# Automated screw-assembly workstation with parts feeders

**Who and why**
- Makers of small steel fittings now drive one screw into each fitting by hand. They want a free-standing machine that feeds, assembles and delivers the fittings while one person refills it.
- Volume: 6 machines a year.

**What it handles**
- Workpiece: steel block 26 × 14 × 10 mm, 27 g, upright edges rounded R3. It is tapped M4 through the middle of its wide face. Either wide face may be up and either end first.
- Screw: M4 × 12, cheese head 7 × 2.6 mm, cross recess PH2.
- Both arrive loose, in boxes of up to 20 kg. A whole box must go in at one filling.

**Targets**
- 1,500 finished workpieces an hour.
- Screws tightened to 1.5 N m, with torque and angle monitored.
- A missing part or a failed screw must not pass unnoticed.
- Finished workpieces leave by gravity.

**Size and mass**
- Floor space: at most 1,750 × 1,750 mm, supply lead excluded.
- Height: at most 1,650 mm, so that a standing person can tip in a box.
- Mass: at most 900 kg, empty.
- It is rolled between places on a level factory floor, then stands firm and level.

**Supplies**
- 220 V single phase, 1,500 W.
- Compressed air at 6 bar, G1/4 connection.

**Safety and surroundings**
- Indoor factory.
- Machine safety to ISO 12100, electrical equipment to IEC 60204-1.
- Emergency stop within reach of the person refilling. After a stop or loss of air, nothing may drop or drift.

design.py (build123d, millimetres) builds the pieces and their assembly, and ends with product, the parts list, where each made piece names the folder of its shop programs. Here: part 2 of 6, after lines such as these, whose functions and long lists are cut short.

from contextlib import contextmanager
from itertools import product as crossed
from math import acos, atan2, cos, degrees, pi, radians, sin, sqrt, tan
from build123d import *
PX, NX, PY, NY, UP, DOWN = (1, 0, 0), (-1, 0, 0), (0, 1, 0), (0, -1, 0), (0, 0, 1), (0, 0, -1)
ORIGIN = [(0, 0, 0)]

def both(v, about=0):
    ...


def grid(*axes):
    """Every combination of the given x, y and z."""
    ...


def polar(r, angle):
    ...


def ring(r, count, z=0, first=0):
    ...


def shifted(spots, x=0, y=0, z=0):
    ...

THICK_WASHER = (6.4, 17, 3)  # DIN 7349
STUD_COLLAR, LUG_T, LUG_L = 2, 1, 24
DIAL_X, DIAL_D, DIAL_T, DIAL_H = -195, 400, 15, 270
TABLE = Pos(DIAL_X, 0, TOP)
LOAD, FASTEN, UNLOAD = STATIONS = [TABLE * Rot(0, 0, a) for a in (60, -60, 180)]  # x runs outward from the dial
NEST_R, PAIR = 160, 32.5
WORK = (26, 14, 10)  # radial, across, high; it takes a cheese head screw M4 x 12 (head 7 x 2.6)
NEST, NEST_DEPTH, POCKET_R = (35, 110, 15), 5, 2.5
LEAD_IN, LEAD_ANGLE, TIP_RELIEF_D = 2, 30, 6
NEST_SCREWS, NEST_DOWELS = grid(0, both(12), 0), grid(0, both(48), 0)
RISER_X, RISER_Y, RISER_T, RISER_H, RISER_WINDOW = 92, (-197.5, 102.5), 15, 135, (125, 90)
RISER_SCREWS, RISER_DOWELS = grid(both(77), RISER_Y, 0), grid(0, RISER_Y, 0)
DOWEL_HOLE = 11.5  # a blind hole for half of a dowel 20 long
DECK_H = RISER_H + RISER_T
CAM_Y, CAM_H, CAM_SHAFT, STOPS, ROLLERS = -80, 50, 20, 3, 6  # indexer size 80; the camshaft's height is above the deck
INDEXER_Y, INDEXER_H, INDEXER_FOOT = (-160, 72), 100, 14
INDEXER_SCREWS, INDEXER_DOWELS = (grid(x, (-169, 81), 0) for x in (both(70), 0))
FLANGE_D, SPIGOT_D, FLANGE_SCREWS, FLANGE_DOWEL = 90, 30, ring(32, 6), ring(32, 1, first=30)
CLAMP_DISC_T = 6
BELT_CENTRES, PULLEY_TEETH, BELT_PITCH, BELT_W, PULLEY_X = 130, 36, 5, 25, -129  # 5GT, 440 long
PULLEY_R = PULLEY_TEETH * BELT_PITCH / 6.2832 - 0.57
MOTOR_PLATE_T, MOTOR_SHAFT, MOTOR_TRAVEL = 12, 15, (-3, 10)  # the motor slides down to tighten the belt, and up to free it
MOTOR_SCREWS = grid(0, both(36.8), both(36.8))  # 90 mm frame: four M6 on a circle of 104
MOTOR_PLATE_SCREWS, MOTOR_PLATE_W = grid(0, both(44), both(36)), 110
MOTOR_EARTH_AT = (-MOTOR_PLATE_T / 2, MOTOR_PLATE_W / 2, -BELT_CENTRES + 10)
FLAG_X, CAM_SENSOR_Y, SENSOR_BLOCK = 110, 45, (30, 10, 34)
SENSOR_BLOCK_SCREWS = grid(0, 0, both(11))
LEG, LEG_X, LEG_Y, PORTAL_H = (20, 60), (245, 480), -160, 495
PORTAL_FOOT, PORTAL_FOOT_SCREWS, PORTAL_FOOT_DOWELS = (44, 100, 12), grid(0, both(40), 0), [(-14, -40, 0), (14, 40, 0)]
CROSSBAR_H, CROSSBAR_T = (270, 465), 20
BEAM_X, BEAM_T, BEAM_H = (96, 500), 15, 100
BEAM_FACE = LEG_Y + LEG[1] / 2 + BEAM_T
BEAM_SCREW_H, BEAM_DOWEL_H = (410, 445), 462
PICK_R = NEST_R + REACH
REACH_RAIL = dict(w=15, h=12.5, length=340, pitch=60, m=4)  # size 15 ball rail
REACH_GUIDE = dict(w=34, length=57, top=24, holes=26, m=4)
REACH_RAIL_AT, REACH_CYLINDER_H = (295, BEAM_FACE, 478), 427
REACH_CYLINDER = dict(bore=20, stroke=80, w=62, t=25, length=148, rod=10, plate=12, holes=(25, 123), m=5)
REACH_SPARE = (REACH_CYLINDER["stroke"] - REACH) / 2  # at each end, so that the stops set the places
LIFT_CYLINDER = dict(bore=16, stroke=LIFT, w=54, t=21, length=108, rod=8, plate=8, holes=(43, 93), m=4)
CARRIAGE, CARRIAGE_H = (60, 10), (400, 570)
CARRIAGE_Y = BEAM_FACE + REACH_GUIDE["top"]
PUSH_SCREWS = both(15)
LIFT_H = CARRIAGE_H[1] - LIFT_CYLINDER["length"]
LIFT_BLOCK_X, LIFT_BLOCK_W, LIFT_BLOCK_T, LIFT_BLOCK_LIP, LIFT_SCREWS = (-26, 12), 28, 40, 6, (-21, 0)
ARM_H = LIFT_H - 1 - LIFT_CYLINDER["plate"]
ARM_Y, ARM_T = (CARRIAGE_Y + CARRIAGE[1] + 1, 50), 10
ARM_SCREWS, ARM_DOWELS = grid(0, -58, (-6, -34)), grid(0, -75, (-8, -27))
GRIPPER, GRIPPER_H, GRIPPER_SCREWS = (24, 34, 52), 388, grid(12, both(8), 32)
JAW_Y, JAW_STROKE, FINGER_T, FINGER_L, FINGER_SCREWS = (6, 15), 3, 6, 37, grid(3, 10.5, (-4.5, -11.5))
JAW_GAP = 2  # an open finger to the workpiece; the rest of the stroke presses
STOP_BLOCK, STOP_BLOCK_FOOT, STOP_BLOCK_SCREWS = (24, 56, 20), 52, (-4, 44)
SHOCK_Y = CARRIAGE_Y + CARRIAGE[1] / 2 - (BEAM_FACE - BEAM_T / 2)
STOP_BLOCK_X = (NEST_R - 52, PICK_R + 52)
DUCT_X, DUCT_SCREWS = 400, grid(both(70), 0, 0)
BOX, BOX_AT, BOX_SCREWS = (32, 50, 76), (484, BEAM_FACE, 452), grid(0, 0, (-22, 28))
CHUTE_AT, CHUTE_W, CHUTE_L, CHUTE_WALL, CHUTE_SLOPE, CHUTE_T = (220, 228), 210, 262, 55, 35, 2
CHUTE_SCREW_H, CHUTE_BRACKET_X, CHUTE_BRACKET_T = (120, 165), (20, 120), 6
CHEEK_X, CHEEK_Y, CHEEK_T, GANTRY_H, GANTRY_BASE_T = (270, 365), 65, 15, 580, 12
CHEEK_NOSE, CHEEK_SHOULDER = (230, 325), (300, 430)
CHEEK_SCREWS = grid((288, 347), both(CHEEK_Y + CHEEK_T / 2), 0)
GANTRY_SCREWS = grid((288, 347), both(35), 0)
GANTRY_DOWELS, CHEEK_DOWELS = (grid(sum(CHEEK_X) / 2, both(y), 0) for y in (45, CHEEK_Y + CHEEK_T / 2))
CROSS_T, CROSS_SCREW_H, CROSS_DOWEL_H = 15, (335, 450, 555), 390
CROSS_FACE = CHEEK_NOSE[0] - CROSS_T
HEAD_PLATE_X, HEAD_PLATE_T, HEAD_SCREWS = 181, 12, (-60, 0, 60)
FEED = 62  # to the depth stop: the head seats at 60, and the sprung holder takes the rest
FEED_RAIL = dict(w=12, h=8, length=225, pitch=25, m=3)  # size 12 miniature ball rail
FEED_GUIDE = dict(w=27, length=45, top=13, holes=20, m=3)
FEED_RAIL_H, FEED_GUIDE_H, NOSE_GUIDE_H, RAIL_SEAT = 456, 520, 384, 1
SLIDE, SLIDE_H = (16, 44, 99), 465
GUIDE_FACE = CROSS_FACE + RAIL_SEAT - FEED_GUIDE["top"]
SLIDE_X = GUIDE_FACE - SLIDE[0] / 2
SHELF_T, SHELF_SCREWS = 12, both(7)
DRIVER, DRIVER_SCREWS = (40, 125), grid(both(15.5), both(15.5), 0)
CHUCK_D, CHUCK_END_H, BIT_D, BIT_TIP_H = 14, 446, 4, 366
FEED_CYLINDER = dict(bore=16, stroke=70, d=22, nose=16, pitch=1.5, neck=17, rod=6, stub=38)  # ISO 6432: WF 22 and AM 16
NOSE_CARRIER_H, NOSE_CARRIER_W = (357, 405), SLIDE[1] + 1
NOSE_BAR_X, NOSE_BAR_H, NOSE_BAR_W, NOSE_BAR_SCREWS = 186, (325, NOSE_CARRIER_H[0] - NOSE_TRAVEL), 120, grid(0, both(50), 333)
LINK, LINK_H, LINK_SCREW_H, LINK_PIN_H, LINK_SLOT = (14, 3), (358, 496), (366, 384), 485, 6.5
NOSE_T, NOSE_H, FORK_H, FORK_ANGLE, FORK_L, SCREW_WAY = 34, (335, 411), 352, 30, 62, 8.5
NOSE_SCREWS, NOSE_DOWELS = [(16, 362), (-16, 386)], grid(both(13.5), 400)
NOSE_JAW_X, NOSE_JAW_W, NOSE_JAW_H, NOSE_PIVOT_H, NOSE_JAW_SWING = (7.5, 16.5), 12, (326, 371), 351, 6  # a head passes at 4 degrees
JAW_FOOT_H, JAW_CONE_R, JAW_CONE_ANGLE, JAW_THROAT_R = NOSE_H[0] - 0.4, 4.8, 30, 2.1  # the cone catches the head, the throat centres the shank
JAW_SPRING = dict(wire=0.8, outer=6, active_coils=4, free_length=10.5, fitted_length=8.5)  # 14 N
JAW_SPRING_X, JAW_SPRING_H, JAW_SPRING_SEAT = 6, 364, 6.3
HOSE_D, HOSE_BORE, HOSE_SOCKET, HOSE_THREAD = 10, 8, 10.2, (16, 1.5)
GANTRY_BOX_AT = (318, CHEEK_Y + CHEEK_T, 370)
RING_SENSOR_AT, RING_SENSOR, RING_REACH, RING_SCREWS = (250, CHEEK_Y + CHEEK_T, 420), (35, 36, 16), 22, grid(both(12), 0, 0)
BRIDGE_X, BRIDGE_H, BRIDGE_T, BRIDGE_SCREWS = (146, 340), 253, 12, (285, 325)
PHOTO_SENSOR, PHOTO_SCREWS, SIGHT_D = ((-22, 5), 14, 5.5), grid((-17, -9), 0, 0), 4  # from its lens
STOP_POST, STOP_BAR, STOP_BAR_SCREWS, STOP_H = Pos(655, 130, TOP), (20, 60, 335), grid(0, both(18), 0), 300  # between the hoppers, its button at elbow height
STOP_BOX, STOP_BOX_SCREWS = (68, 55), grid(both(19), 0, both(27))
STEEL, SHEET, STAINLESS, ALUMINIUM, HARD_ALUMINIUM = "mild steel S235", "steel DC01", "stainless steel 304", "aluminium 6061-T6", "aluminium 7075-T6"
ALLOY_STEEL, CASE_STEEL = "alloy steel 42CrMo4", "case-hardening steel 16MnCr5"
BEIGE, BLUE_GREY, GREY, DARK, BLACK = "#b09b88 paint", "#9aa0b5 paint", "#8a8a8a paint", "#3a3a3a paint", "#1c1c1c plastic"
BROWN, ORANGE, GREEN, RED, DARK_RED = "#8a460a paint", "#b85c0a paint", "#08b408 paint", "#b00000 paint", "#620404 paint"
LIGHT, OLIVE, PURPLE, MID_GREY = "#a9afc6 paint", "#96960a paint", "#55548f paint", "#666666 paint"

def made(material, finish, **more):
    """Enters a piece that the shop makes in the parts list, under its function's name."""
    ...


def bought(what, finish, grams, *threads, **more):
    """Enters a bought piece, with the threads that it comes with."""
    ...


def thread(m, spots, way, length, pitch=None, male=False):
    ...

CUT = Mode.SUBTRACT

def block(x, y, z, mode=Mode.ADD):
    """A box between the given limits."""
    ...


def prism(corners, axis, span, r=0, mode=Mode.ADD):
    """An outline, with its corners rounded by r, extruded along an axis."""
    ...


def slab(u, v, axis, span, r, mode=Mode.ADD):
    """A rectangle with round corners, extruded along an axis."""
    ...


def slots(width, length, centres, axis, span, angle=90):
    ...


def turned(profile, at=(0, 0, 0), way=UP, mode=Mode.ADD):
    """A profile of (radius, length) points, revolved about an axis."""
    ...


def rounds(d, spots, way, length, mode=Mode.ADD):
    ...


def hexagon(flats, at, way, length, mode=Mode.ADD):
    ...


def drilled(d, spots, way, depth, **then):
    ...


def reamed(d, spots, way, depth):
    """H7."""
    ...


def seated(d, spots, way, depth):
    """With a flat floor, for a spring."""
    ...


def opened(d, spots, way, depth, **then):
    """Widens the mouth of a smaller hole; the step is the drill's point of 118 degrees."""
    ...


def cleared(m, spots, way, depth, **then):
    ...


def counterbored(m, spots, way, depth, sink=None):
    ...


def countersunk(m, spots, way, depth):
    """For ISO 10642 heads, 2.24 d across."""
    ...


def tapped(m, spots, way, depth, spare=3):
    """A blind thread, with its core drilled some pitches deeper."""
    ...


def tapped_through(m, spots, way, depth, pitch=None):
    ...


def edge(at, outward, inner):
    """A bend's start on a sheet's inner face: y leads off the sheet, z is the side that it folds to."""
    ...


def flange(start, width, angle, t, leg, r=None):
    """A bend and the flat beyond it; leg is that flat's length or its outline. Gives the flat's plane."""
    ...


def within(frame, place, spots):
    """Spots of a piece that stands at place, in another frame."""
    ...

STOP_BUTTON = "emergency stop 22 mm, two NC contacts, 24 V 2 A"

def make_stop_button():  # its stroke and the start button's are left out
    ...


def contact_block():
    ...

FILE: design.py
@bought(STOP_BUTTON, BLACK, 45, thread(22, ORIGIN, PY, 16, 1.5))
def make_stop_contacts():
    return contact_block()


START_BUTTON = "white push button 22 mm, two NO contacts, 24 V 2 A"


@bought(START_BUTTON, "#f2f2f2 plastic", 20, thread(22, ORIGIN, PY, 14, 1.5, male=True))
def make_start_button():  # it starts and ends the cycle
    with BuildPart() as p:
        turned([(0, -14), (11, -14), (11, 0), (15, 0), (15, 10), (12, 11), (0, 11)], way=NY)
    return p.part


@bought(START_BUTTON, BLACK, 45, thread(22, ORIGIN, PY, 16, 1.5))
def make_start_contacts():
    return contact_block()


RESET_BUTTON = "blue push button 22 mm, two NO contacts, 24 V 2 A"


@bought(RESET_BUTTON, "#1040b0 plastic", 20, thread(22, ORIGIN, PY, 14, 1.5, male=True))
def make_reset_button():  # it resets the safety relay
    return make_start_button()


@bought(RESET_BUTTON, BLACK, 45, thread(22, ORIGIN, PY, 16, 1.5))
def make_reset_contacts():
    return contact_block()


@made(ALUMINIUM, LIGHT)
def make_stop_post():  # the stop button's lead leaves its box through the post
    t, w, h = STOP_BAR
    with BuildPart() as p:
        block(both(t / 2), both(w / 2), (0, h))
        tapped(8, STOP_BAR_SCREWS, UP, 18)
        tapped(4, [(t / 2, x, STOP_H + z) for x, _, z in STOP_BOX_SCREWS], NX, 10)
        drilled(10, [(t / 2, 0, STOP_H)], NX, t)
    return p.part


STOP_STATION = "emergency stop in a yellow box 68 x 68, two NC contacts, 24 V 2 A"


@bought(STOP_STATION, "#e0c010 plastic", 130, thread(22, [(0, -STOP_BOX[1], 0)], PY, 16, 1.5))
def make_stop_box():
    w, depth = STOP_BOX
    with BuildPart() as p:
        slab(both(w / 2), both(w / 2), "y", (-depth, 0), 4)
        drilled(22, [(0, -depth, 0)], PY, 16)
        counterbored(4, shifted(STOP_BOX_SCREWS, y=-depth), PY, depth, depth - 8)
    return p.part


@bought(STOP_STATION, "#c00000 plastic", 40, thread(22, ORIGIN, PY, 14, 1.5, male=True))
def make_station_button():
    return make_stop_button()


@bought("earth stud: weld stud M6 x 10 with a contact flange of 14", "copper", 4, thread(6, [(0, 0, STUD_COLLAR)], UP, 10, male=True), material="steel")
def make_earth_stud():
    with BuildPart() as p:
        rounds(14, ORIGIN, UP, STUD_COLLAR)
        rounds(6, [(0, 0, STUD_COLLAR)], UP, 10)
    return p.part


@bought("earth lug: ring terminal M6 for 2.5 mm2", "steel", 2, material="copper")
def make_earth_lug():
    with BuildPart() as p:
        rounds(12, ORIGIN, UP, LUG_T)
        block((0, LUG_L), both(2.5), (0, LUG_T))
        rounds(5, [(LUG_L, 0, 2.8)], NX, 12)
        drilled(6.4, ORIGIN, UP, LUG_T)
    return p.part


@bought("cable gland M20 for 8 to 12 mm", BLACK, 12, thread(20, ORIGIN, PY, 10, 1.5, male=True))
def make_mains_gland():
    with BuildPart() as p:
        rounds(20, ORIGIN, PY, 10)
        hexagon(24, (0, 0, 0), NY, 22)
        drilled(10.2, [(0, 10, 0)], NY, 32)
    return p.part


@bought("exhaust silencer of sintered bronze, on a bulkhead fitting M20 for a tube of 10", "bronze", 85, thread(20, ORIGIN, PY, 10, 1.5, male=True), material="brass")
def make_exhaust_silencer():
    with BuildPart() as p:
        rounds(20, ORIGIN, PY, 10)
        hexagon(24, (0, 0, 0), NY, 8)
        rounds(20, [(0, -8, 0)], NY, 24)
        drilled(10.2, [(0, 10, 0)], NY, 38)
    return p.part


@bought("lock nut M20 x 1.5", BLACK, 3, thread(20, ORIGIN, PY, 6, 1.5))
def make_gland_nut():
    with BuildPart() as p:
        hexagon(26, (0, 0, 0), PY, 6)
        tapped_through(20, ORIGIN, PY, 6, 1.5)
    return p.part


# ---------------------------------------------------------------- dial and its drive
@made(ALUMINIUM, LIGHT)
def make_riser_side():
    ends = [(x, 0, 0) for x, y, _ in RISER_SCREWS if y > 0]
    with BuildPart() as p:
        block(both(RISER_X), both(RISER_T / 2), (0, RISER_H))
        slab(both(RISER_WINDOW[0] / 2), both(RISER_WINDOW[1] / 2, RISER_H / 2 + 5), "y", both(RISER_T / 2), 8, CUT)
        tapped(8, ends, UP, 18)
        tapped(6, shifted(ends, z=RISER_H), DOWN, 14)
        reamed(6, ORIGIN, UP, DOWEL_HOLE)
        reamed(6, [(0, 0, RISER_H)], DOWN, DOWEL_HOLE)
    return p.part


@made(ALUMINIUM, LIGHT)
def make_riser_deck():
    with BuildPart() as p:
        block(both(RISER_X), (RISER_Y[0] - RISER_T / 2, RISER_Y[1] + RISER_T / 2), (0, RISER_T))
        counterbored(6, shifted(RISER_SCREWS, z=RISER_T), DOWN, RISER_T)
        tapped_through(8, INDEXER_SCREWS, UP, RISER_T)
        reamed(6, RISER_DOWELS + INDEXER_DOWELS, UP, RISER_T)
    return p.part


INDEXER = "roller-gear cam indexer (indexing gearbox), size 80, 3 stops, 270 degree index, oil bath"
CAM_AXIS = (0, CAM_Y, CAM_H)
CAM_BEARING, TURRET_BEARING = (25, 47, 15), (40, 68, 19)  # tapered rollers 32005 and 32008
CAM_BEARING_X, TURRET_BEARING_Z, CARRIER_D, CARRIER_T = 66, (4, 80), 70, 8
FLANGE_Z = DIAL_H - DECK_H
MOTOR_PLATE_TAPS = (6, shifted(MOTOR_PLATE_SCREWS, -RISER_X, CAM_Y, CAM_H), PX, 10)
SENSOR_BLOCK_TAPS = (4, shifted(SENSOR_BLOCK_SCREWS, RISER_X, CAM_Y + CAM_SENSOR_Y, CAM_H), NX, 10)
FLANGE_TAPS = (8, shifted(FLANGE_SCREWS, z=FLANGE_Z), DOWN, 13)
KEY_L = 20


@bought(INDEXER, OLIVE, 14000, thread(*MOTOR_PLATE_TAPS), thread(*SENSOR_BLOCK_TAPS), material="cast iron")
def make_indexer_housing():
    with BuildPart() as p:
        slab(both(RISER_X), INDEXER_Y, "z", (0, INDEXER_H), 5)
        slab(both(RISER_X), (INDEXER_Y[0] - 18, INDEXER_Y[1] + 18), "z", (0, INDEXER_FOOT), 5)
        rounds(110, [(0, 0, INDEXER_H)], UP, 5)
        slab(both(CAM_BEARING_X), (INDEXER_Y[0] + 12, INDEXER_Y[1] - 11), "z", (9, INDEXER_H - 9), 12, CUT)
        for z, h in ((9, 14), (TURRET_BEARING_Z[1], 11)):
            rounds(80, [(0, 0, z)], UP, h)
        drilled(TURRET_BEARING[1], grid(0, 0, TURRET_BEARING_Z), UP, TURRET_BEARING[2])
        drilled(50.2, [(0, 0, INDEXER_H + 5)], DOWN, 8)
        drilled(CAM_BEARING[1], shifted([CAM_AXIS], -RISER_X), PX, 2 * RISER_X)
        cleared(8, INDEXER_SCREWS, UP, INDEXER_FOOT)
        reamed(6, INDEXER_DOWELS, UP, INDEXER_FOOT)
        tapped(*MOTOR_PLATE_TAPS)
        tapped(*SENSOR_BLOCK_TAPS)
    return p.part


@bought(INDEXER, BLACK, 220, material="steel")
def make_bearing_carrier():  # with its lip seal
    reach = RISER_X - CAM_BEARING_X - CAM_BEARING[2]
    with BuildPart() as p:
        turned([(19, -reach), (CAM_BEARING[1] / 2, -reach), (CAM_BEARING[1] / 2, 0), (CARRIER_D / 2, 0), (CARRIER_D / 2, CARRIER_T - 3),
                (CAM_SHAFT / 2 + 0.1, CARRIER_T - 3), (CAM_SHAFT / 2 + 0.1, -3), (19, -3)])
        rounds(8.5, ring(29, 4, CARRIER_T - 3), UP, 3)
    return p.part


def taper_bearing(bore, outside, width):
    """Cup, rollers and cone as one."""
    with BuildPart() as p:
        turned([(bore / 2 + 0.03, 0), (outside / 2, 0), (outside / 2, width), (bore / 2 + 0.03, width)])
        for z, way in ((0, UP), (width, DOWN)):
            turned([(bore / 2 + 4, 0), (outside / 2 - 3, 0), (outside / 2 - 3, 2), (bore / 2 + 4, 2)], (0, 0, z), way, CUT)
    return p.part


@bought(INDEXER, "steel", 115, material="steel")
def make_cam_bearing():
    return taper_bearing(*CAM_BEARING)


@bought(INDEXER, "steel", 270, material="steel")
def make_turret_bearing():
    return taper_bearing(*TURRET_BEARING)


def keyway(shaft, w, x):
    """DIN 6885 seat, on top of a shaft along x."""
    slots(w, KEY_L - w, [(x, 0)], "z", (shaft / 2 - 0.6 * w, shaft), 0)


@bought(INDEXER, OLIVE, 2300, material="steel")
def make_indexer_cam():  # its ribs rise evenly, without the dwell
    throat, half = 57.5, 36
    waist = [(-CAM_Y - sqrt(throat**2 - x * x), x) for x in range(-half, half + 1, 6)]
    neck = [(16, half), (16, CAM_BEARING_X - 0.05), (CAM_BEARING[0] / 2, CAM_BEARING_X - 0.05), (CAM_BEARING[0] / 2, CAM_BEARING_X + 16), (CAM_SHAFT / 2, CAM_BEARING_X + 16)]
    left, right = PULLEY_X - 16, FLAG_X + 10
    with BuildPart() as p:
        turned([(0, left), (CAM_SHAFT / 2 - 1, left), (CAM_SHAFT / 2, left + 1), *((r, -x) for r, x in neck[::-1]), *waist, *neck,
                (CAM_SHAFT / 2, right - 1), (CAM_SHAFT / 2 - 1, right), (0, right)], way=PX)
        for start in (0, 180):
            sections = []
            for turn in range(-24, 25, 4):
                corners = [(r * sin(radians(turn + a)), -CAM_Y - r * cos(radians(turn + a)), 0) for r, a in ((60, -12), (60, 12), (48, 9), (48, -9))]
                sections.append(Rot(start + STOPS * turn, 0, 0) * Face(Wire.make_polygon(corners)))
            loft(sections)
        keyway(CAM_SHAFT, 6, PULLEY_X)
    return p.part


@bought(INDEXER, "#b4b40a paint", 2400, thread(*FLANGE_TAPS), material="steel")
def make_indexer_turret():
    r, (low, high), spigot = TURRET_BEARING[0] / 2, TURRET_BEARING_Z, FLANGE_Z + DIAL_T + CLAMP_DISC_T
    with BuildPart() as p:
        turned([(0, low + 1), (r, low + 1), (r, low + TURRET_BEARING[2] + 0.05), (r + 4, low + TURRET_BEARING[2] + 0.05), (r + 4, CAM_H - 13), (38, CAM_H - 13), (38, CAM_H + 13),
                (r + 4, CAM_H + 13), (r + 4, high - 0.05), (r, high - 0.05), (r, INDEXER_H), (25, INDEXER_H), (25, INDEXER_H + 5.5), (FLANGE_D / 2, INDEXER_H + 5.5),
                (FLANGE_D / 2, FLANGE_Z), (SPIGOT_D / 2 - 0.01, FLANGE_Z), (SPIGOT_D / 2 - 0.01, spigot - 1), (SPIGOT_D / 2 - 1, spigot), (0, spigot)])
        for x, y, _ in ring(1, ROLLERS):
            turned([(0, 30), (5, 30), (5, 42), (9.5, 42), (9.5, 56), (0, 56)], (0, 0, CAM_H), (x, y, 0))  # roller follower on its stud
        tapped_through(*FLANGE_TAPS[:3], 14.5)
        drilled(6, shifted(FLANGE_DOWEL, z=FLANGE_Z), DOWN, 10)
    return p.part


@made(ALUMINIUM, LIGHT)
def make_motor_plate():
    t, travel, middle = MOTOR_PLATE_T, MOTOR_TRAVEL[1] - MOTOR_TRAVEL[0], sum(MOTOR_TRAVEL) / 2 - BELT_CENTRES
    with BuildPart() as p:
        slab(both(MOTOR_PLATE_W / 2), (-BELT_CENTRES - 55, 52), "x", (-t, 0), 6)
        drilled(CARRIER_D + 2, ORIGIN, NX, t)
        cleared(6, MOTOR_PLATE_SCREWS, NX, t)
        slots(36, travel, [(0, middle)], "x", (-t, 0))
        slots(9, travel, [(y, z + middle) for _, y, z in MOTOR_SCREWS], "x", (-t, 0))
        tapped(6, [MOTOR_EARTH_AT], NY, 11)
    return p.part


@bought("thick washer DIN 7349 M6", "zinc steel", 5)
def make_thick_washer():
    bore, outside, t = THICK_WASHER
    with BuildPart() as p:
        rounds(outside, ORIGIN, UP, t)
        drilled(bore, ORIGIN, UP, t)
    return p.part


GEARMOTOR = "induction gear motor, 90 mm frame, 3 x 220 V 120 W, four poles, 25:1 planetary gearhead, 60 rpm 15 N m, with a spring-applied brake 220 V 0.5 N m"


@bought(GEARMOTOR, DARK, 5000, thread(6, MOTOR_SCREWS, PX, 14))
def make_gearmotor():
    with BuildPart() as p:
        slab(both(45), both(45), "x", (0, 72), 7)
        turned([(0, 72), (44, 72), (44, 150), (41, 150), (41, 195), (36, 202), (0, 202)], way=PX)
        block((85, 135), (30, 66), both(24))
        rounds(34, ORIGIN, NX, 4)
        drilled(MOTOR_SHAFT + 0.1, [(-4, 0, 0)], PX, 40)
        tapped(6, MOTOR_SCREWS, PX, 14)
    return p.part


@bought(GEARMOTOR, "steel", 130)
def make_gearmotor_shaft():
    end, r = PULLEY_X + RISER_X - 14, MOTOR_SHAFT / 2
    with BuildPart() as p:
        turned([(0, end), (r - 0.8, end), (r, end + 0.8), (r, 35.9), (0, 35.9)], way=PX)
        keyway(MOTOR_SHAFT, 5, PULLEY_X + RISER_X)
    return p.part


def key(w):
    with BuildPart() as p:
        with BuildSketch():
            SlotOverall(KEY_L, w)
        extrude(amount=w)
    return p.part


@bought("parallel key DIN 6885 A 6 x 6 x 20", "steel", 5)
def make_cam_key():
    return key(6)


@bought("parallel key DIN 6885 A 5 x 5 x 20", "steel", 4)
def make_motor_key():
    return key(5)


PULLEY_SET_SCREW = (BELT_W / 2 + 6.5, 20, 0)


def pulley(bore, w):
    """Flanged pulley along x, keyed, with a set screw in its hub."""
    half = BELT_W / 2 + 1
    with BuildPart() as p:
        rounds(2 * PULLEY_R, [(-half, 0, 0)], PX, 2 * half)
        drilled(3, [(-half, *polar(PULLEY_R - 0.7, 360 * k / PULLEY_TEETH)) for k in range(PULLEY_TEETH)], PX, 2 * half)
        rounds(2 * PULLEY_R + 7, grid((-half - 1.5, half), 0, 0), PX, 1.5)
        rounds(2 * PULLEY_SET_SCREW[1], [(half, 0, 0)], PX, 10)
        drilled(bore, [(-BELT_W, 0, 0)], PX, 2 * BELT_W)
        block(both(BELT_W), both(w / 2), (0, bore / 2 + 0.45 * w), CUT)
        tapped_through(5, [PULLEY_SET_SCREW], NY, PULLEY_SET_SCREW[1])
    return p.part


@bought("timing pulley 5GT, 36 teeth, for a belt of 25, bore 20", LIGHT, 190, thread(5, [PULLEY_SET_SCREW], NY, 10))
def make_cam_pulley():
    return pulley(CAM_SHAFT, 6)


@bought("timing pulley 5GT, 36 teeth, for a belt of 25, bore 15", LIGHT, 205, thread(5, [PULLEY_SET_SCREW], NY, 12.5))
def make_motor_pulley():
    return pulley(MOTOR_SHAFT, 5)


@bought("timing belt 5GT 440 x 25, glass cord, 900 N", "black rubber", 45, material="rubber")
def make_belt():
    with BuildPart() as p:
        with BuildSketch(Plane.YZ):
            SlotCenterToCenter(BELT_CENTRES, 2 * PULLEY_R + 3.6, rotation=90)
            SlotCenterToCenter(BELT_CENTRES, 2 * PULLEY_R + 0.04, rotation=90, mode=CUT)
        extrude(amount=BELT_W / 2, both=True)
    return p.part


@made(STEEL, "blackened steel")
def make_dwell_flag():  # its lobe faces the switch during the 90 degrees of dwell
    with BuildPart() as p:
        with BuildSketch(Plane.YZ) as cam:
            Circle(30)
            Polygon((0, 0), (40, -40), (40, 40), align=None, mode=Mode.INTERSECT)
            Circle(20)
            fillet([v for v in cam.vertices() if v.X > 0 and abs(v.Y) > 1 and sqrt(v.X**2 + v.Y**2) < 21], 6)
        extrude(amount=6, both=True)
        reamed(CAM_SHAFT, [(-6, 0, 0)], PX, 12)
        tapped_through(5, [(0, 0, 20)], DOWN, 12)
    return p.part


SWITCH_TAP = (8, [(FLAG_X - RISER_X, -SENSOR_BLOCK[1] / 2, 0)], PY, SENSOR_BLOCK[1], 1)


@made(ALUMINIUM, LIGHT, threads=thread(*SWITCH_TAP))
def make_sensor_block():
    length, t, h = SENSOR_BLOCK
    with BuildPart() as p:
        block((0, length), both(t / 2), both(h / 2))
        cleared(4, SENSOR_BLOCK_SCREWS, PX, length)
        tapped_through(*SWITCH_TAP)
    return p.part


@bought("inductive proximity switch M8, 24 V PNP", "steel", 18, thread(8, ORIGIN, UP, 34, 1, male=True))
def make_dwell_switch():
    with BuildPart() as p:
        turned([(0, 0), (3.5, 0), (4, 0.5), (4, 34), (3, 34), (3, 42), (0, 42)])
    return p.part


@made(ALUMINIUM, "#000080 paint")
def make_dial():
    r = SPIGOT_D / 2
    on_nests = lambda spots: [s for station in STATIONS for s in within(TABLE, station * Pos(NEST_R, 0), spots)]
    with BuildPart() as p:
        turned([(r + 0.5, 0), (DIAL_D / 2, 0), (DIAL_D / 2, DIAL_T), (r, DIAL_T), (r, 0.5)])  # H7 on the indexer's spigot
        cleared(8, FLANGE_SCREWS, UP, DIAL_T)
        reamed(6, FLANGE_DOWEL, UP, DIAL_T)
        tapped_through(5, on_nests(NEST_SCREWS), UP, DIAL_T)
        reamed(5, shifted(on_nests(NEST_DOWELS), z=DIAL_T), DOWN, DOWEL_HOLE)  # blind, so that no dowel can drop onto the anvils
    return p.part


@made(STEEL, OLIVE)
def make_clamp_disc():
    with BuildPart() as p:
        rounds(FLANGE_D, ORIGIN, UP, CLAMP_DISC_T)
        drilled(SPIGOT_D + 1, ORIGIN, UP, CLAMP_DISC_T)
        countersunk(8, shifted(FLANGE_SCREWS, z=CLAMP_DISC_T), DOWN, CLAMP_DISC_T)
    return p.part


NEST_POCKETS = [(both(WORK[0] / 2 + 0.1), both(WORK[1] / 2 + 0.1, y)) for y in both(PAIR)]


@made(ALLOY_STEEL, ORANGE)
def make_nest():  # its pockets are hardened; their lead-in takes a workpiece that comes 1 off
    length, width, h = NEST
    flare = LEAD_IN * tan(radians(LEAD_ANGLE))
    with BuildPart() as p:
        slab(both(length / 2), both(width / 2), "z", (0, h), 3)
        for x, y in NEST_POCKETS:
            slab(x, y, "z", (h - NEST_DEPTH, h), POCKET_R, CUT)
            with BuildSketch(Plane((0, sum(y) / 2, h), x_dir=PX, z_dir=DOWN)):
                RectangleRounded(x[1] - x[0] + 2 * flare, y[1] - y[0] + 2 * flare, POCKET_R + flare)
            extrude(amount=LEAD_IN, taper=LEAD_ANGLE, mode=CUT)
        drilled(TIP_RELIEF_D, grid(0, both(PAIR), h - NEST_DEPTH), DOWN, h - NEST_DEPTH)
        counterbored(5, shifted(NEST_SCREWS, z=h), DOWN, h)
        reamed(5, NEST_DOWELS, UP, h)
    return p.part


# ---------------------------------------------------------------- ball rails and cylinders
def rail_holes(length, pitch, h, **_):
    count = int(length // pitch) + (length % pitch > pitch / 2)
    return [((k - (count - 1) / 2) * pitch, 0, h) for k in range(count)]


def guide_holes(holes, top, **_):
    return grid(both(holes / 2), both(holes / 2), top)


def rail_section(w, h, play=0):
    a, b = w / 2 + play, w / 2 - 1 + play
    side = [(a, 0), (a, h - 5), (b, h - 4), (b, h - 3), (a, h - 2), (a, h + play)]
    return side + [(-y, z) for y, z in side[::-1]]


def ball_rail(rail):
    """Along x, on z = 0."""
    with BuildPart() as p:
        prism(rail_section(rail["w"], rail["h"]), "x", both(rail["length"] / 2))
        counterbored(rail["m"], rail_holes(**rail), DOWN, rail["h"])
    return p.part


def ball_guide(guide, rail):
    with BuildPart() as p:
        block(both(guide["length"] / 2), both(guide["w"] / 2), (3, guide["top"]))
        prism(rail_section(rail["w"], rail["h"], 0.03), "x", both(guide["length"] / 2), mode=CUT)
        drilled(guide["m"], guide_holes(**guide), DOWN, 1.5 * guide["m"])
    return p.part


def twin_screws(holes, t, **_):
    return grid(holes, 0, t)


def twin_body(bore, stroke, w, t, length, rod, holes, m, **_):
    """Twin-rod cylinder on z = 0; its rods leave toward -x. One of its two grooves carries both reed switches."""
    y = both(bore / 2 + 4)
    with BuildPart() as p:
        slab(both(w / 2), (0, t), "x", (0, length), 1.5)
        drilled(rod + 0.06, grid(0, y, t / 2), PX, 30)
        drilled(bore, grid(30, y, t / 2), PX, stroke + 12)
        for side in both(w / 2 - 5):
            block((0, length), both(2, side), (t - 3, t), CUT)
        slab((12, length - 12), both(w / 2 - 14), "z", (t - 1, t), 3, CUT)
        for x in (32, 22 + stroke):
            block((x, x + 18), both(2, w / 2 - 5), (t - 3, t - 0.3))
        counterbored(m, twin_screws(holes, t), DOWN, t)
        rounds(10, grid(length, y, t / 2), PX, 18)  # flow controls
    return p.part


def twin_rods(bore, stroke, w, t, rod, plate, **_):
    """Its pistons, rods and end plate, drawn in."""
    y, back = both(bore / 2 + 4), 30 + stroke
    block((-1 - plate, -1), both(w / 2 - 0.5), (1, t - 1))
    rounds(rod, grid(-1, y, t / 2), PX, back + 1)
    rounds(bore - 0.1, grid(back, y, t / 2), PX, 12)


def round_length(stroke, **_):
    return stroke + 52


def round_body(bore, stroke, d, nose, neck, rod, **_):
    """Round cylinder on its shoulder at z = 0, nose down, with two flow controls and two reed switches."""
    length = round_length(stroke)
    with BuildPart() as p:
        turned([(0, -neck), (nose / 2, -neck), (nose / 2, 0), (d / 2, 0), (d / 2, 16), (d / 2 - 1.5, 16), (d / 2 - 1.5, length - 16), (d / 2, length - 16), (d / 2, length), (0, length)])
        rounds(9, grid(0, 0, (8, length - 8)), PX, d / 2 + 16)
        for z in (19, length - 25):
            rounds(d + 1, [(0, 0, z)], UP, 6)
            block((d / 2 - 2, d / 2 + 5), both(3), (z, z + 6))
        drilled(rod + 0.06, [(0, 0, -neck)], UP, neck + 20)
        drilled(bore, [(0, 0, 20)], UP, stroke + 10)
    return p.part


def round_rod(bore, stroke, rod, stub, **_):
    """Piston and rod, drawn in; the rod ends stub below the shoulder."""
    with BuildPart() as p:
        turned([(0, -stub), (rod / 2 - 0.5, -stub), (rod / 2, 0.5 - stub), (rod / 2, 20 + stroke), (bore / 2 - 0.05, 20 + stroke), (bore / 2 - 0.05, 30 + stroke), (0, 30 + stroke)])
    return p.part


# ---------------------------------------------------------------- loader and unloader
@made(STEEL, BROWN)
def make_portal_foot():
    with BuildPart() as p:
        slab(both(PORTAL_FOOT[0] / 2), both(PORTAL_FOOT[1] / 2), "z", (0, PORTAL_FOOT[2]), 3)
        cleared(8, PORTAL_FOOT_SCREWS, UP, PORTAL_FOOT[2])
        reamed(6, PORTAL_FOOT_DOWELS, UP, PORTAL_FOOT[2])
    return p.part


@made(STEEL, BROWN)
def make_portal_leg():
    with BuildPart() as p:
        block(both(LEG[0] / 2), both(LEG[1] / 2), (PORTAL_FOOT[2], PORTAL_H))
        tapped(8, grid(0, LEG[1] / 2, BEAM_SCREW_H), NY, 17)
        tapped(8, grid(0, LEG[1] / 2, CHUTE_SCREW_H), NY, 13)
        reamed(6, [(0, LEG[1] / 2, BEAM_DOWEL_H)], NY, DOWEL_HOLE)
    return p.part


@made(STEEL, BROWN)
def make_crossbar():
    with BuildPart() as p:
        block(both((LEG_X[1] - LEG_X[0] - LEG[0]) / 2), both(LEG[1] / 2 - 5), (0, CROSSBAR_T))
    return p.part


BEAM_AT = (sum(BEAM_X) / 2, BEAM_FACE, PORTAL_H)
REACH_CYLINDER_X = PICK_R + CARRIAGE[0] / 2 + 1 + REACH_SPARE


@made(ALUMINIUM, "#4a3524 paint")
def make_beam():
    here = lambda spots: shifted(spots, *(-v for v in BEAM_AT))
    middle = BEAM_FACE - BEAM_T / 2
    with BuildPart() as p:
        block(both((BEAM_X[1] - BEAM_X[0]) / 2), (-BEAM_T, 0), (-BEAM_H, 0))
        counterbored(8, here(grid(LEG_X, BEAM_FACE, BEAM_SCREW_H)), NY, BEAM_T)
        reamed(6, here(grid(LEG_X, BEAM_FACE, BEAM_DOWEL_H)), NY, BEAM_T)
        tapped_through(4, here([(REACH_RAIL_AT[0] + x, *REACH_RAIL_AT[1:]) for x, _, _ in rail_holes(**REACH_RAIL)]), NY, BEAM_T)
        tapped_through(5, here(grid([REACH_CYLINDER_X + x for x in REACH_CYLINDER["holes"]], BEAM_FACE, REACH_CYLINDER_H)), NY, BEAM_T)
        tapped_through(4, here(shifted(BOX_SCREWS, *BOX_AT)), NY, BEAM_T)
        tapped(6, here([(x - s * u, middle, PORTAL_H) for x, s in zip(STOP_BLOCK_X, both(1)) for u in STOP_BLOCK_SCREWS]), DOWN, 12)
        tapped(4, here(shifted(DUCT_SCREWS, DUCT_X, middle, PORTAL_H)), DOWN, 9)
    return p.part


REACH_SET = "ball rail size 15 x 340 with one block"


@bought(REACH_SET, "#2a2a2e paint", 420, material="steel")
def make_reach_rail():
    return ball_rail(REACH_RAIL)


@bought(REACH_SET, LIGHT, 150, thread(4, guide_holes(**REACH_GUIDE), DOWN, 6), material="steel")
def make_reach_guide():
    return ball_guide(REACH_GUIDE, REACH_RAIL)


REACH_UNIT = "twin-rod air cylinder 20 x 80, 3 bar, with flow controls, pilot check valves and two reed switches 24 V"
PUSH_TAPS = (4, grid(-1 - REACH_CYLINDER["plate"] / 2, PUSH_SCREWS, REACH_CYLINDER["t"] - 1), DOWN, 7)


@bought(REACH_UNIT, LIGHT, 480)
def make_reach_cylinder():
    return twin_body(**REACH_CYLINDER)


@bought(REACH_UNIT, "steel", 220, thread(*PUSH_TAPS))
def make_reach_rods():
    with BuildPart() as p:
        twin_rods(**REACH_CYLINDER)
        tapped(*PUSH_TAPS)
    return p.part


LIFT_UNIT = "twin-rod air cylinder 16 x 50, 2 bar, with flow controls, pilot check valves and two reed switches 24 V"
LIFT_TAPS = (4, grid(-1 - LIFT_CYLINDER["plate"], (-21, 0, 21), LIFT_CYLINDER["t"] / 2), PX, LIFT_CYLINDER["plate"])


@bought(LIFT_UNIT, "#34344e paint", 270)
def make_lift_cylinder():
    return twin_body(**LIFT_CYLINDER)


@bought(LIFT_UNIT, "steel", 110, thread(*LIFT_TAPS))
def make_lift_rods():
    with BuildPart() as p:
        twin_rods(**LIFT_CYLINDER)
        tapped_through(*LIFT_TAPS)
    return p.part


CARRIAGE_SCREWS = [(x, CARRIAGE[1], REACH_RAIL_AT[2] - CARRIAGE_H[0] + y) for x, y, _ in guide_holes(**REACH_GUIDE)]
CARRIAGE_SCREWS += [((CARRIAGE[0] - REACH_CYLINDER["plate"]) / 2, CARRIAGE[1], REACH_CYLINDER_H - CARRIAGE_H[0] + z) for z in PUSH_SCREWS]


@made(ALUMINIUM, PURPLE)
def make_carriage():
    w, t = CARRIAGE
    with BuildPart() as p:
        slab(both(w / 2), (0, CARRIAGE_H[1] - CARRIAGE_H[0]), "y", (0, t), 3)
        counterbored(4, CARRIAGE_SCREWS, NY, t)
        tapped_through(4, grid(0, 0, [LIFT_H - CARRIAGE_H[0] + z for z in LIFT_CYLINDER["holes"]]), PY, t)
    return p.part


LIFT_Y = CARRIAGE_Y + CARRIAGE[1] + LIFT_CYLINDER["t"] / 2


@made(ALUMINIUM, MID_GREY)
def make_lift_block():  # its lip lies against the side of the cylinder's end plate
    side, plate = ARM_Y[0] - LIFT_Y, LIFT_CYLINDER["t"] / 2 - 1
    with BuildPart() as p:
        block(LIFT_BLOCK_X, (side, side + LIFT_BLOCK_W), (-LIFT_BLOCK_T, 0))
        block(LIFT_BLOCK_X, (plate, side + LIFT_BLOCK_W), (0, LIFT_BLOCK_LIP))
        counterbored(4, grid(LIFT_SCREWS, 0, -LIFT_BLOCK_T), UP, LIFT_BLOCK_T, 6)
        tapped(4, shifted(ARM_SCREWS, LIFT_BLOCK_X[1], -LIFT_Y), NX, 12)
        reamed(4, shifted(ARM_DOWELS, LIFT_BLOCK_X[1], -LIFT_Y), NX, 8)
    return p.part


@made(ALUMINIUM, MID_GREY)
def make_gripper_arm():
    with BuildPart() as p:
        slab(ARM_Y, (GRIPPER_H - ARM_H, 0), "x", (0, ARM_T), 3)
        cleared(4, ARM_SCREWS, PX, ARM_T)
        reamed(4, ARM_DOWELS, PX, ARM_T)
        cleared(4, [(0, side + y, GRIPPER_H - ARM_H + z) for side in both(PAIR) for _, y, z in GRIPPER_SCREWS], PX, ARM_T)
    return p.part


GRIPPER_UNIT = "parallel gripper with a 16 mm air cylinder, jaws linked by rack and pinion, 30 N, kept shut without air by a spring of 5 N, with a reed switch 24 V"


@bought(GRIPPER_UNIT, "#08a8a4 paint", 95, thread(4, GRIPPER_SCREWS, NX, 8))
def make_gripper():
    with BuildPart() as p:
        slab(both(GRIPPER[0] / 2), both(GRIPPER[1] / 2), "z", (0, GRIPPER[2]), 2)
        block(both(6.05), both(JAW_Y[1]), (1.95, 12.05), CUT)
        block(both(4.05), both(JAW_Y[1]), (0, 2), CUT)
        block(both(6.05), both(JAW_Y[0] - JAW_STROKE), (0, 7.9))
        rounds(7, grid(-4, both(9), GRIPPER[2]), UP, 10)
        tapped(4, GRIPPER_SCREWS, NX, 8)
    return p.part


@bought(GRIPPER_UNIT, "steel", 12, thread(3, FINGER_SCREWS, PX, 8))
def make_gripper_jaw():
    with BuildPart() as p:
        block(both(6), JAW_Y, (2, 8))
        block(both(4), JAW_Y, (-0.5, 2))
        block((0.5, 5), JAW_Y, (8, 12))
        block((0.5, 5), both(JAW_Y[0]), (8.6, 12))
        block((FINGER_T / 2, 11), JAW_Y, (-15, -0.3))
        tapped_through(3, FINGER_SCREWS, PX, 8)
    return p.part


@made(HARD_ALUMINIUM, DARK_RED)
def make_finger():
    grip = WORK[1] / 2 + JAW_GAP
    with BuildPart() as p:
        prism([(JAW_Y[0], -1), (JAW_Y[1], -1), (JAW_Y[1], -FINGER_L), (grip + 0.5, -FINGER_L), (grip, 0.5 - FINGER_L), (grip, -17), (JAW_Y[0], -14.5)], "x", both(FINGER_T / 2))
        fillet(p.edges().filter_by(Axis.X).sort_by_distance((0, grip, -17))[0], 4)
        cleared(3, FINGER_SCREWS, NX, FINGER_T)
    return p.part


SHOCK_TAP = (10, [(-STOP_BLOCK[0] / 2, SHOCK_Y, STOP_BLOCK[2] / 2)], PX, STOP_BLOCK[0], 1)


@made(ALUMINIUM, LIGHT, threads=thread(*SHOCK_TAP))
def make_stop_block():  # its long foot keeps it from turning under the blow; at the beam's outer end it lies the other way up
    (length, reach, h), side = STOP_BLOCK, BEAM_T / 2
    with BuildPart() as p:
        block(both(length / 2), (-side, reach - side), (0, h))
        block((0, STOP_BLOCK_FOOT), both(side), (0, h))
        fillet(p.edges().filter_by(Axis.Z).sort_by_distance((length / 2, side, h / 2))[0], 8)
        cleared(6, grid(STOP_BLOCK_SCREWS, 0, 0), UP, h)
        tapped_through(*SHOCK_TAP)
    return p.part


@bought("shock absorber M10 x 1 with stop cap, drawn pressed in", "blackened steel", 25, thread(10, [(0, 0, 6)], UP, 40, 1, male=True))
def make_shock_absorber():  # its plunger stands 5 out until the carriage comes; it is drawn as one solid
    with BuildPart() as p:
        turned([(0, 0), (4, 0), (4, 6), (5, 6), (5, 46), (3.5, 46), (3.5, 50), (0, 50)])
    return p.part


@bought("slotted wiring duct 15 x 15 x 190", BLACK, 25, material="PVC")
def make_beam_duct():
    with BuildPart() as p:
        block(both(95), both(7.5), (0, 15))
        block(both(95), both(6), (1.5, 15), CUT)
        with Locations(*grid(range(-80, 81, 20), 0, 11)):
            Box(5, 15, 8, mode=CUT)
        cleared(4, DUCT_SCREWS, UP, 1.5)
    return p.part


@bought("station junction box 24 V: terminal block, M8 sensor connectors and a multi-tube air coupling", LIGHT, 180)
def make_junction_box():
    w, depth, h = BOX
    with BuildPart() as p:
        slab(both(w / 2), both(h / 2), "y", (0, depth), 4)
        counterbored(4, shifted(BOX_SCREWS, y=depth), NY, depth, depth - 8)
        rounds(16, grid(0, (12, 36), -h / 2), DOWN, 12)
    return p.part


@made(STAINLESS, "#b400b4 paint")
def make_chute():
    """Floor along x from its upper end; in place it slopes, and the walls' ends stand plumb."""
    t, slope = CHUTE_T, radians(CHUTE_SLOPE)
    half, rise = CHUTE_W / 2 - 2 * t, CHUTE_WALL * cos(slope) - t
    lean, run = rise * tan(slope), CHUTE_L / 2
    with BuildPart() as p:
        block((0, CHUTE_L), both(half), (-t, 0))
        for s in both(1):
            flange(edge((run, s * half, 0), (0, s, 0), UP), CHUTE_L, 90, t, [(-s * run, 0), (s * run, 0), (s * (run - lean), rise), (-s * (run + lean), rise)])
        flange(edge((0, 0, 0), NX, UP), 2 * half - 1, 90 - CHUTE_SLOPE, t, CHUTE_WALL - 1)
    return p.part


@made(STAINLESS, "#b400b4 paint")
def make_chute_bracket():  # welded under the chute's floor
    t, (start, end) = CHUTE_BRACKET_T, CHUTE_BRACKET_X
    root, under = 3 * t - CHUTE_W / 2, -CHUTE_T - t
    with BuildPart() as p:
        block(CHUTE_BRACKET_X, (root, CHUTE_W / 2 - 10), (under, -CHUTE_T))
        flange(edge(((start + end) / 2, root, under), NY, DOWN), end - start, 90, t, 70, 2 * t)
        cleared(8, within(CHUTE, Pos(), grid(LEG_X[0], LEG_Y + LEG[1] / 2, CHUTE_SCREW_H)), PY, t)
    return p.part


CHUTE = Pos(CHUTE_AT[0], LEG_Y + LEG[1] / 2 + CHUTE_W / 2, CHUTE_AT[1]) * Rot(0, CHUTE_SLOPE, 0)


# ---------------------------------------------------------------- gantry, fastening modules and separator
GANTRY_X, GANTRY_W = sum(CHEEK_X) / 2, CHEEK_Y + CHEEK_T


@made(ALUMINIUM, GREY)
def make_gantry_base():
    with BuildPart() as p:
        slab(both((CHEEK_X[1] - CHEEK_X[0]) / 2 + 2), both(GANTRY_W + 5), "z", (0, GANTRY_BASE_T), 3)
        countersunk(8, shifted(CHEEK_SCREWS, -GANTRY_X), UP, GANTRY_BASE_T)
        cleared(8, shifted(GANTRY_SCREWS, -GANTRY_X), UP, GANTRY_BASE_T)
        reamed(6, shifted(GANTRY_DOWELS + CHEEK_DOWELS, -GANTRY_X), UP, GANTRY_BASE_T)
    return p.part

@made(ALUMINIUM, GREY)
def make_gantry_cheek():
    (inner, outer), (nose, chin), (crown, shoulder) = CHEEK_X, CHEEK_NOSE, CHEEK_SHOULDER
    outline = [(inner, GANTRY_BASE_T), (outer, GANTRY_BASE_T), (outer, shoulder), (crown, GANTRY_H), (nose, GANTRY_H), (nose, chin), (inner, chin)]
    here = lambda spots: shifted(spots, -GANTRY_X)
    with BuildPart() as p:
        prism([(x - GANTRY_X, z) for x, z in outline], "y", both(CHEEK_T / 2))
        fillet(p.edges().filter_by(Axis.Y).sort_by_distance((inner - GANTRY_X, 0, chin))[0], 8)
        tapped(8, here([(x, 0, GANTRY_BASE_T) for x, y, _ in CHEEK_SCREWS if y > 0]), UP, 21)
        tapped(6, here(grid(nose, 0, CROSS_SCREW_H)), PX, 14)
        cleared(6, here(grid(BRIDGE_SCREWS, -CHEEK_T / 2, BRIDGE_H + BRIDGE_T / 2)), PY, CHEEK_T)
        tapped_through(4, here(shifted(BOX_SCREWS, GANTRY_BOX_AT[0], -CHEEK_T / 2, GANTRY_BOX_AT[2])), PY, CHEEK_T)
        tapped_through(4, here(shifted(RING_SCREWS, RING_SENSOR_AT[0], -CHEEK_T / 2, RING_SENSOR_AT[2])), PY, CHEEK_T)
        reamed(6, [(0, 0, GANTRY_BASE_T)], UP, DOWEL_HOLE)
        reamed(6, here([(nose, 0, CROSS_DOWEL_H)]), PX, DOWEL_HOLE)
    return p.part


CROSS_SCREWS, CROSS_DOWELS = (grid(0, both(CHEEK_Y + CHEEK_T / 2), h) for h in (CROSS_SCREW_H, CROSS_DOWEL_H))
RAIL_SEATS = [(both(FEED_RAIL["w"] / 2 + 0.03, y), both(FEED_RAIL["length"] / 2 + 5, FEED_RAIL_H - CHEEK_NOSE[1])) for y in both(PAIR)]


@made(ALUMINIUM, "#b4b4b4 paint")
def make_cross_plate():
    here = lambda spots: shifted(spots, z=-CHEEK_NOSE[1])
    with BuildPart() as p:
        block((0, CROSS_T), both(GANTRY_W), (0, GANTRY_H - CHEEK_NOSE[1]))
        counterbored(6, here(CROSS_SCREWS), PX, CROSS_T)
        cleared(6, here(NOSE_BAR_SCREWS), PX, CROSS_T)
        reamed(6, here(CROSS_DOWELS), PX, CROSS_T)
        for seat in RAIL_SEATS:
            slab(*seat, "x", (0, RAIL_SEAT), 4.5, CUT)
        tapped_through(3, here(grid(RAIL_SEAT, both(PAIR), [FEED_RAIL_H + x for x, _, _ in rail_holes(**FEED_RAIL)])), PX, CROSS_T - RAIL_SEAT)
        tapped(6, here(grid(CROSS_T / 2, HEAD_SCREWS, GANTRY_H)), DOWN, 15)
    return p.part


@made(ALUMINIUM, "#b4b4b4 paint")
def make_head_plate():
    with BuildPart() as p:
        slab((HEAD_PLATE_X - SLIDE_X, CHEEK_NOSE[0] - SLIDE_X), both(GANTRY_W - 10), "z", (0, HEAD_PLATE_T), 3)
        cleared(6, grid(CROSS_FACE + CROSS_T / 2 - SLIDE_X, HEAD_SCREWS, 0), UP, HEAD_PLATE_T)
        tapped_through(FEED_CYLINDER["nose"], grid(0, both(PAIR), 0), UP, HEAD_PLATE_T, FEED_CYLINDER["pitch"])  # ISO 6432 nose, M16 x 1.5
    return p.part


FEED_SET = "miniature ball rail size 12 x 225 with two blocks"


@bought(FEED_SET, "#2a2a2e paint", 145, material="steel")
def make_feed_rail():
    return ball_rail(FEED_RAIL)


@bought(FEED_SET, LIGHT, 54, thread(3, guide_holes(**FEED_GUIDE), DOWN, 4.5), material="steel")
def make_feed_guide():
    return ball_guide(FEED_GUIDE, FEED_RAIL)


SLIDE_SCREWS = [(-SLIDE[0] / 2, y, FEED_GUIDE_H - SLIDE_H + x) for x, y, _ in guide_holes(**FEED_GUIDE)]
ROD_TAP = (FEED_CYLINDER["rod"], [(0, 0, SLIDE[2])], DOWN, 13)


@made(ALUMINIUM, LIGHT, threads=thread(*ROD_TAP))
def make_driver_slide():
    t, w, h = SLIDE
    with BuildPart() as p:
        block(both(t / 2), both(w / 2), (0, h))
        counterbored(3, SLIDE_SCREWS, PX, t, 7.5)
        counterbored(4, grid(t / 2, SHELF_SCREWS, SHELF_T / 2), NX, t)
        tapped(*ROD_TAP)
        reamed(6, [(0, w / 2, LINK_PIN_H - SLIDE_H)], NY, DOWEL_HOLE)
    return p.part


@made(ALUMINIUM, MID_GREY)
def make_driver_shelf():
    back = SLIDE_X - SLIDE[0] / 2 - NEST_R
    with BuildPart() as p:
        block((-SLIDE[1] / 2, back), both(SLIDE[1] / 2), (0, SHELF_T))
        reamed(22, ORIGIN, UP, SHELF_T)  # for the driver's pilot
        counterbored(3, DRIVER_SCREWS, UP, SHELF_T, 4.5)
        tapped(4, grid(back, SHELF_SCREWS, SHELF_T / 2), NX, 10)
    return p.part


DRIVER_UNIT = "screwdriver spindle 40 x 40: servo motor 36 V 100 W, planetary gear, current control, 2 N m, 1000 rpm, with sprung holder and PH2 bit"
DRIVER_H = SLIDE_H + SHELF_T


@bought(DRIVER_UNIT, "#585858 paint", 720, thread(3, DRIVER_SCREWS, UP, 6))
def make_driver():
    w, h = DRIVER
    with BuildPart() as p:
        slab(both(w / 2), both(w / 2), "z", (0, h), 4)
        rounds(21.98, ORIGIN, DOWN, 3)
        rounds(14, [(0, 0, h)], UP, 10)
        drilled(8.06, [(0, 0, -3)], UP, 30)
        tapped(3, DRIVER_SCREWS, UP, 6)
    return p.part


@bought(DRIVER_UNIT, "steel", 60)
def make_driver_spindle():
    chuck, tip = CHUCK_END_H - DRIVER_H, BIT_TIP_H - DRIVER_H
    with BuildPart() as p:
        turned([(0, 26.9), (4, 26.9), (4, -3.1), (CHUCK_D / 2, -3.1), (CHUCK_D / 2, chuck + 2), (CHUCK_D / 2 - 2, chuck), (BIT_D / 2, chuck), (BIT_D / 2, tip + 3), (0.6, tip), (0, tip)])
        with Locations(*grid(both(1.9), both(1.9), tip)):
            Box(3, 3, 12, mode=CUT)
    return p.part


FEED_UNIT = "round air cylinder ISO 6432 16 x 70, 4 bar, with flow controls, pilot check valves and two reed switches 24 V"


@bought(FEED_UNIT, "#e6e6e6 paint", 100, thread(16, ORIGIN, DOWN, FEED_CYLINDER["neck"], 1.5, male=True))
def make_feed_cylinder():
    return round_body(**FEED_CYLINDER)


@bought(FEED_UNIT, "steel", 35, thread(6, [(0, 0, -FEED_CYLINDER["stub"])], UP, 16, male=True))
def make_feed_rod():
    return round_rod(**FEED_CYLINDER)


@made(ALUMINIUM, GREEN)
def make_nose_bar():  # both nose carriers come to rest on it
    length, low = CROSS_FACE - NOSE_BAR_X, NOSE_BAR_H[0]
    with BuildPart() as p:
        block((0, length), both(NOSE_BAR_W / 2), (0, NOSE_BAR_H[1] - low))
        tapped(6, shifted(NOSE_BAR_SCREWS, length, z=-low), NX, 13)
    return p.part


NOSE_BACK = NEST_R + NOSE_T / 2
NOSE_CARRIER_SCREWS = [(0, y, NOSE_GUIDE_H + x) for x, y, _ in guide_holes(**FEED_GUIDE)]


@made(ALUMINIUM, GREEN)
def make_nose_carrier():  # it rides on the slide's rail, and is tapped for a nose of either hand
    (low, high), t, side = NOSE_CARRIER_H, GUIDE_FACE - NOSE_BACK, NOSE_CARRIER_W / 2
    here = lambda spots: shifted(spots, z=-low)
    with BuildPart() as p:
        block((0, t), both(side), (0, high - low))
        counterbored(3, here(NOSE_CARRIER_SCREWS), PX, t, 4.5)
        tapped(4, here([(0, s * y, z) for s in both(1) for y, z in NOSE_SCREWS]), PX, 12)
        reamed(4, here([(0, y, z) for y, z in NOSE_DOWELS]), PX, 8)
        tapped(4, here(grid(SLIDE_X - NOSE_BACK, side, LINK_SCREW_H)), NY, 8)
        tapped(6, here([(SLIDE_X - NOSE_BACK, 0, high)]), DOWN, 18)
    return p.part


@made(STEEL, "blackened steel")
def make_nose_link():  # the nose hangs by it on the slide's pin, which runs on down the slot once the nose has stopped
    (w, t), run = LINK, FEED + 2
    with BuildPart() as p:
        slab(both(w / 2), LINK_H, "y", (0, t), 3)
        slots(LINK_SLOT, run, [(0, LINK_PIN_H + (6 - LINK_SLOT - run) / 2)], "y", (0, t))
        cleared(4, grid(0, 0, LINK_SCREW_H), PY, t)
    return p.part


FORK_WAY = (0, sin(radians(FORK_ANGLE)), cos(radians(FORK_ANGLE)))
FORK_MOUTH = tuple(Vector(FORK_WAY) * FORK_L)
NOSE_PIVOT_X = sum(NOSE_JAW_X) / 2
NOSE_SLOT = (both(NOSE_JAW_W / 2 + 0.15), (NOSE_H[0] - FORK_H - 8, NOSE_JAW_H[1] - FORK_H + 7))


@made(CASE_STEEL, GREEN)
def make_nose_block():
    """Origin where the screw's way joins the bit's. Both ways are case-hardened, and run down to the jaws without a step."""
    (low, high), slant, inward = (h - FORK_H for h in NOSE_H), tan(radians(FORK_ANGLE)), -Vector(FORK_WAY)
    inner, foot, outer, (m, pitch) = -20, 14, 42, HOSE_THREAD
    facet = (outer, FORK_MOUTH[2] - (outer - FORK_MOUTH[1]) * slant)
    crest = (FORK_MOUTH[1] - (high - FORK_MOUTH[2]) / slant, high)
    with BuildPart() as p:
        prism([(inner, low + 6), (-foot, low), (foot, low), (outer, low + (outer - foot) / slant), facet, crest, (inner, high)], "x", both(NOSE_T / 2))
        drilled(SCREW_WAY, [(0, 0, high)], DOWN, high - low)
        opened(CHUCK_D + 2, [(0, 0, high)], DOWN, 15)
        drilled(SCREW_WAY, [FORK_MOUTH], inward, FORK_L)
        opened(HOSE_SOCKET, [FORK_MOUTH], inward, 20)
        opened(m - pitch, [FORK_MOUTH], inward, 12.5, tap=m, pitch=pitch, tap_depth=9)
        rounds(m, [FORK_MOUTH], inward, 9, CUT)
        cleared(4, [(-NOSE_T / 2, y, z - FORK_H) for y, z in NOSE_SCREWS], PX, NOSE_T)
        reamed(4, [(-NOSE_T / 2, y, z - FORK_H) for y, z in NOSE_DOWELS], PX, NOSE_T)
        reamed(4, grid(both(NOSE_PIVOT_X), inner, NOSE_PIVOT_H - FORK_H), PY, 37)
        for s in both(1):  # either face may be the front
            slab(*NOSE_SLOT, "x", (s * NOSE_JAW_X[0], s * NOSE_T / 2), 4.5, CUT)
            seated(JAW_SPRING_SEAT, [(s * NOSE_JAW_X[0], 0, JAW_SPRING_H - FORK_H)], (-s, 0, 0), NOSE_JAW_X[0] - JAW_SPRING_X)
    return p.part


JAW_THROAT_H = JAW_FOOT_H - (JAW_CONE_R - JAW_THROAT_R) / tan(radians(JAW_CONE_ANGLE))


@made(ALLOY_STEEL, GREEN)
def make_nose_jaw():
    """Origin on the bit's axis, level with the pivot. Shut, it lies on its slot's floor; its tail meets that floor when it is wide open. Its foot is hardened."""
    (back, front), swing, relief = NOSE_JAW_X, radians(NOSE_JAW_SWING), 2.5
    tip, top, foot, throat, spring = (h - NOSE_PIVOT_H for h in (*NOSE_JAW_H, JAW_FOOT_H, JAW_THROAT_H, JAW_SPRING_H))
    tail = NOSE_PIVOT_X + (back - NOSE_PIVOT_X + top * sin(swing)) / cos(swing)
    with BuildPart() as p:
        prism([(0.1, foot), (0.1, tip), (6, tip), (front, foot), (front, top), (tail, top), (back, 0), (back, foot)], "y", both(NOSE_JAW_W / 2))
        rounds(2 * relief, [(back, -NOSE_JAW_W / 2, foot + relief)], PY, NOSE_JAW_W, CUT)
        turned([(0, tip), (JAW_THROAT_R, tip), (JAW_THROAT_R, throat), (JAW_CONE_R, foot), (0, foot)], mode=CUT)
        seated(JAW_SPRING_SEAT, [(JAW_SPRING_X, 0, spring)], PX, JAW_SPRING["fitted_length"])
        drilled(4.1, [(NOSE_PIVOT_X, -NOSE_JAW_W / 2, 0)], PY, NOSE_JAW_W)
    return p.part


@made("spring steel", "steel")
def make_jaw_spring():
    outer, length = JAW_SPRING["outer"], JAW_SPRING["fitted_length"]
    with BuildPart() as p:
        rounds(outer, ORIGIN, UP, length)
        rounds(outer - 2 * JAW_SPRING["wire"], ORIGIN, UP, length, CUT)
    return p.part


@bought("through-bored tube fitting M16 x 1.5, whose collet grips a hose of 10", "nickel", 22, thread(16, ORIGIN, DOWN, 8, 1.5, male=True), material="brass")
def make_hose_fitting():  # the hose passes through it to a shoulder
    with BuildPart() as p:
        rounds(HOSE_THREAD[0], ORIGIN, DOWN, 8)
        hexagon(18, (0, 0, 0), UP, 7)
        turned([(0, 7), (8.5, 7), (8.5, 15), (6.5, 15), (6.5, 17), (8, 17), (8, 19), (0, 19)])
        drilled(HOSE_D + 0.05, [(0, 0, -8)], UP, 27)
    return p.part


@bought("inductive ring sensor, bore 10.5, 24 V PNP", "#8a8a8a plastic", 30)
def make_ring_sensor():  # it sees each screw pass on its way to the nose
    w, depth, h = RING_SENSOR
    with BuildPart() as p:
        slab(both(w / 2), (0, depth), "z", both(h / 2), 2)
        drilled(10.5, [(0, RING_REACH, -h / 2)], UP, h)
        counterbored(4, shifted(RING_SCREWS, y=depth), NY, depth, depth - 8)
    return p.part


@bought("flat photoelectric sensor with background suppression, 5 to 50 mm, 24 V PNP", BLACK, 8)
def make_photo_sensor():  # its lens lies at the origin, and looks down; it is screwed on by either face
    x, w, t = PHOTO_SENSOR
    with BuildPart() as p:
        slab(x, both(w / 2), "z", (0, t), 1.5)
        drilled(SIGHT_D, ORIGIN, UP, 0.5)
        cleared(3, PHOTO_SCREWS, UP, t)
    return p.part
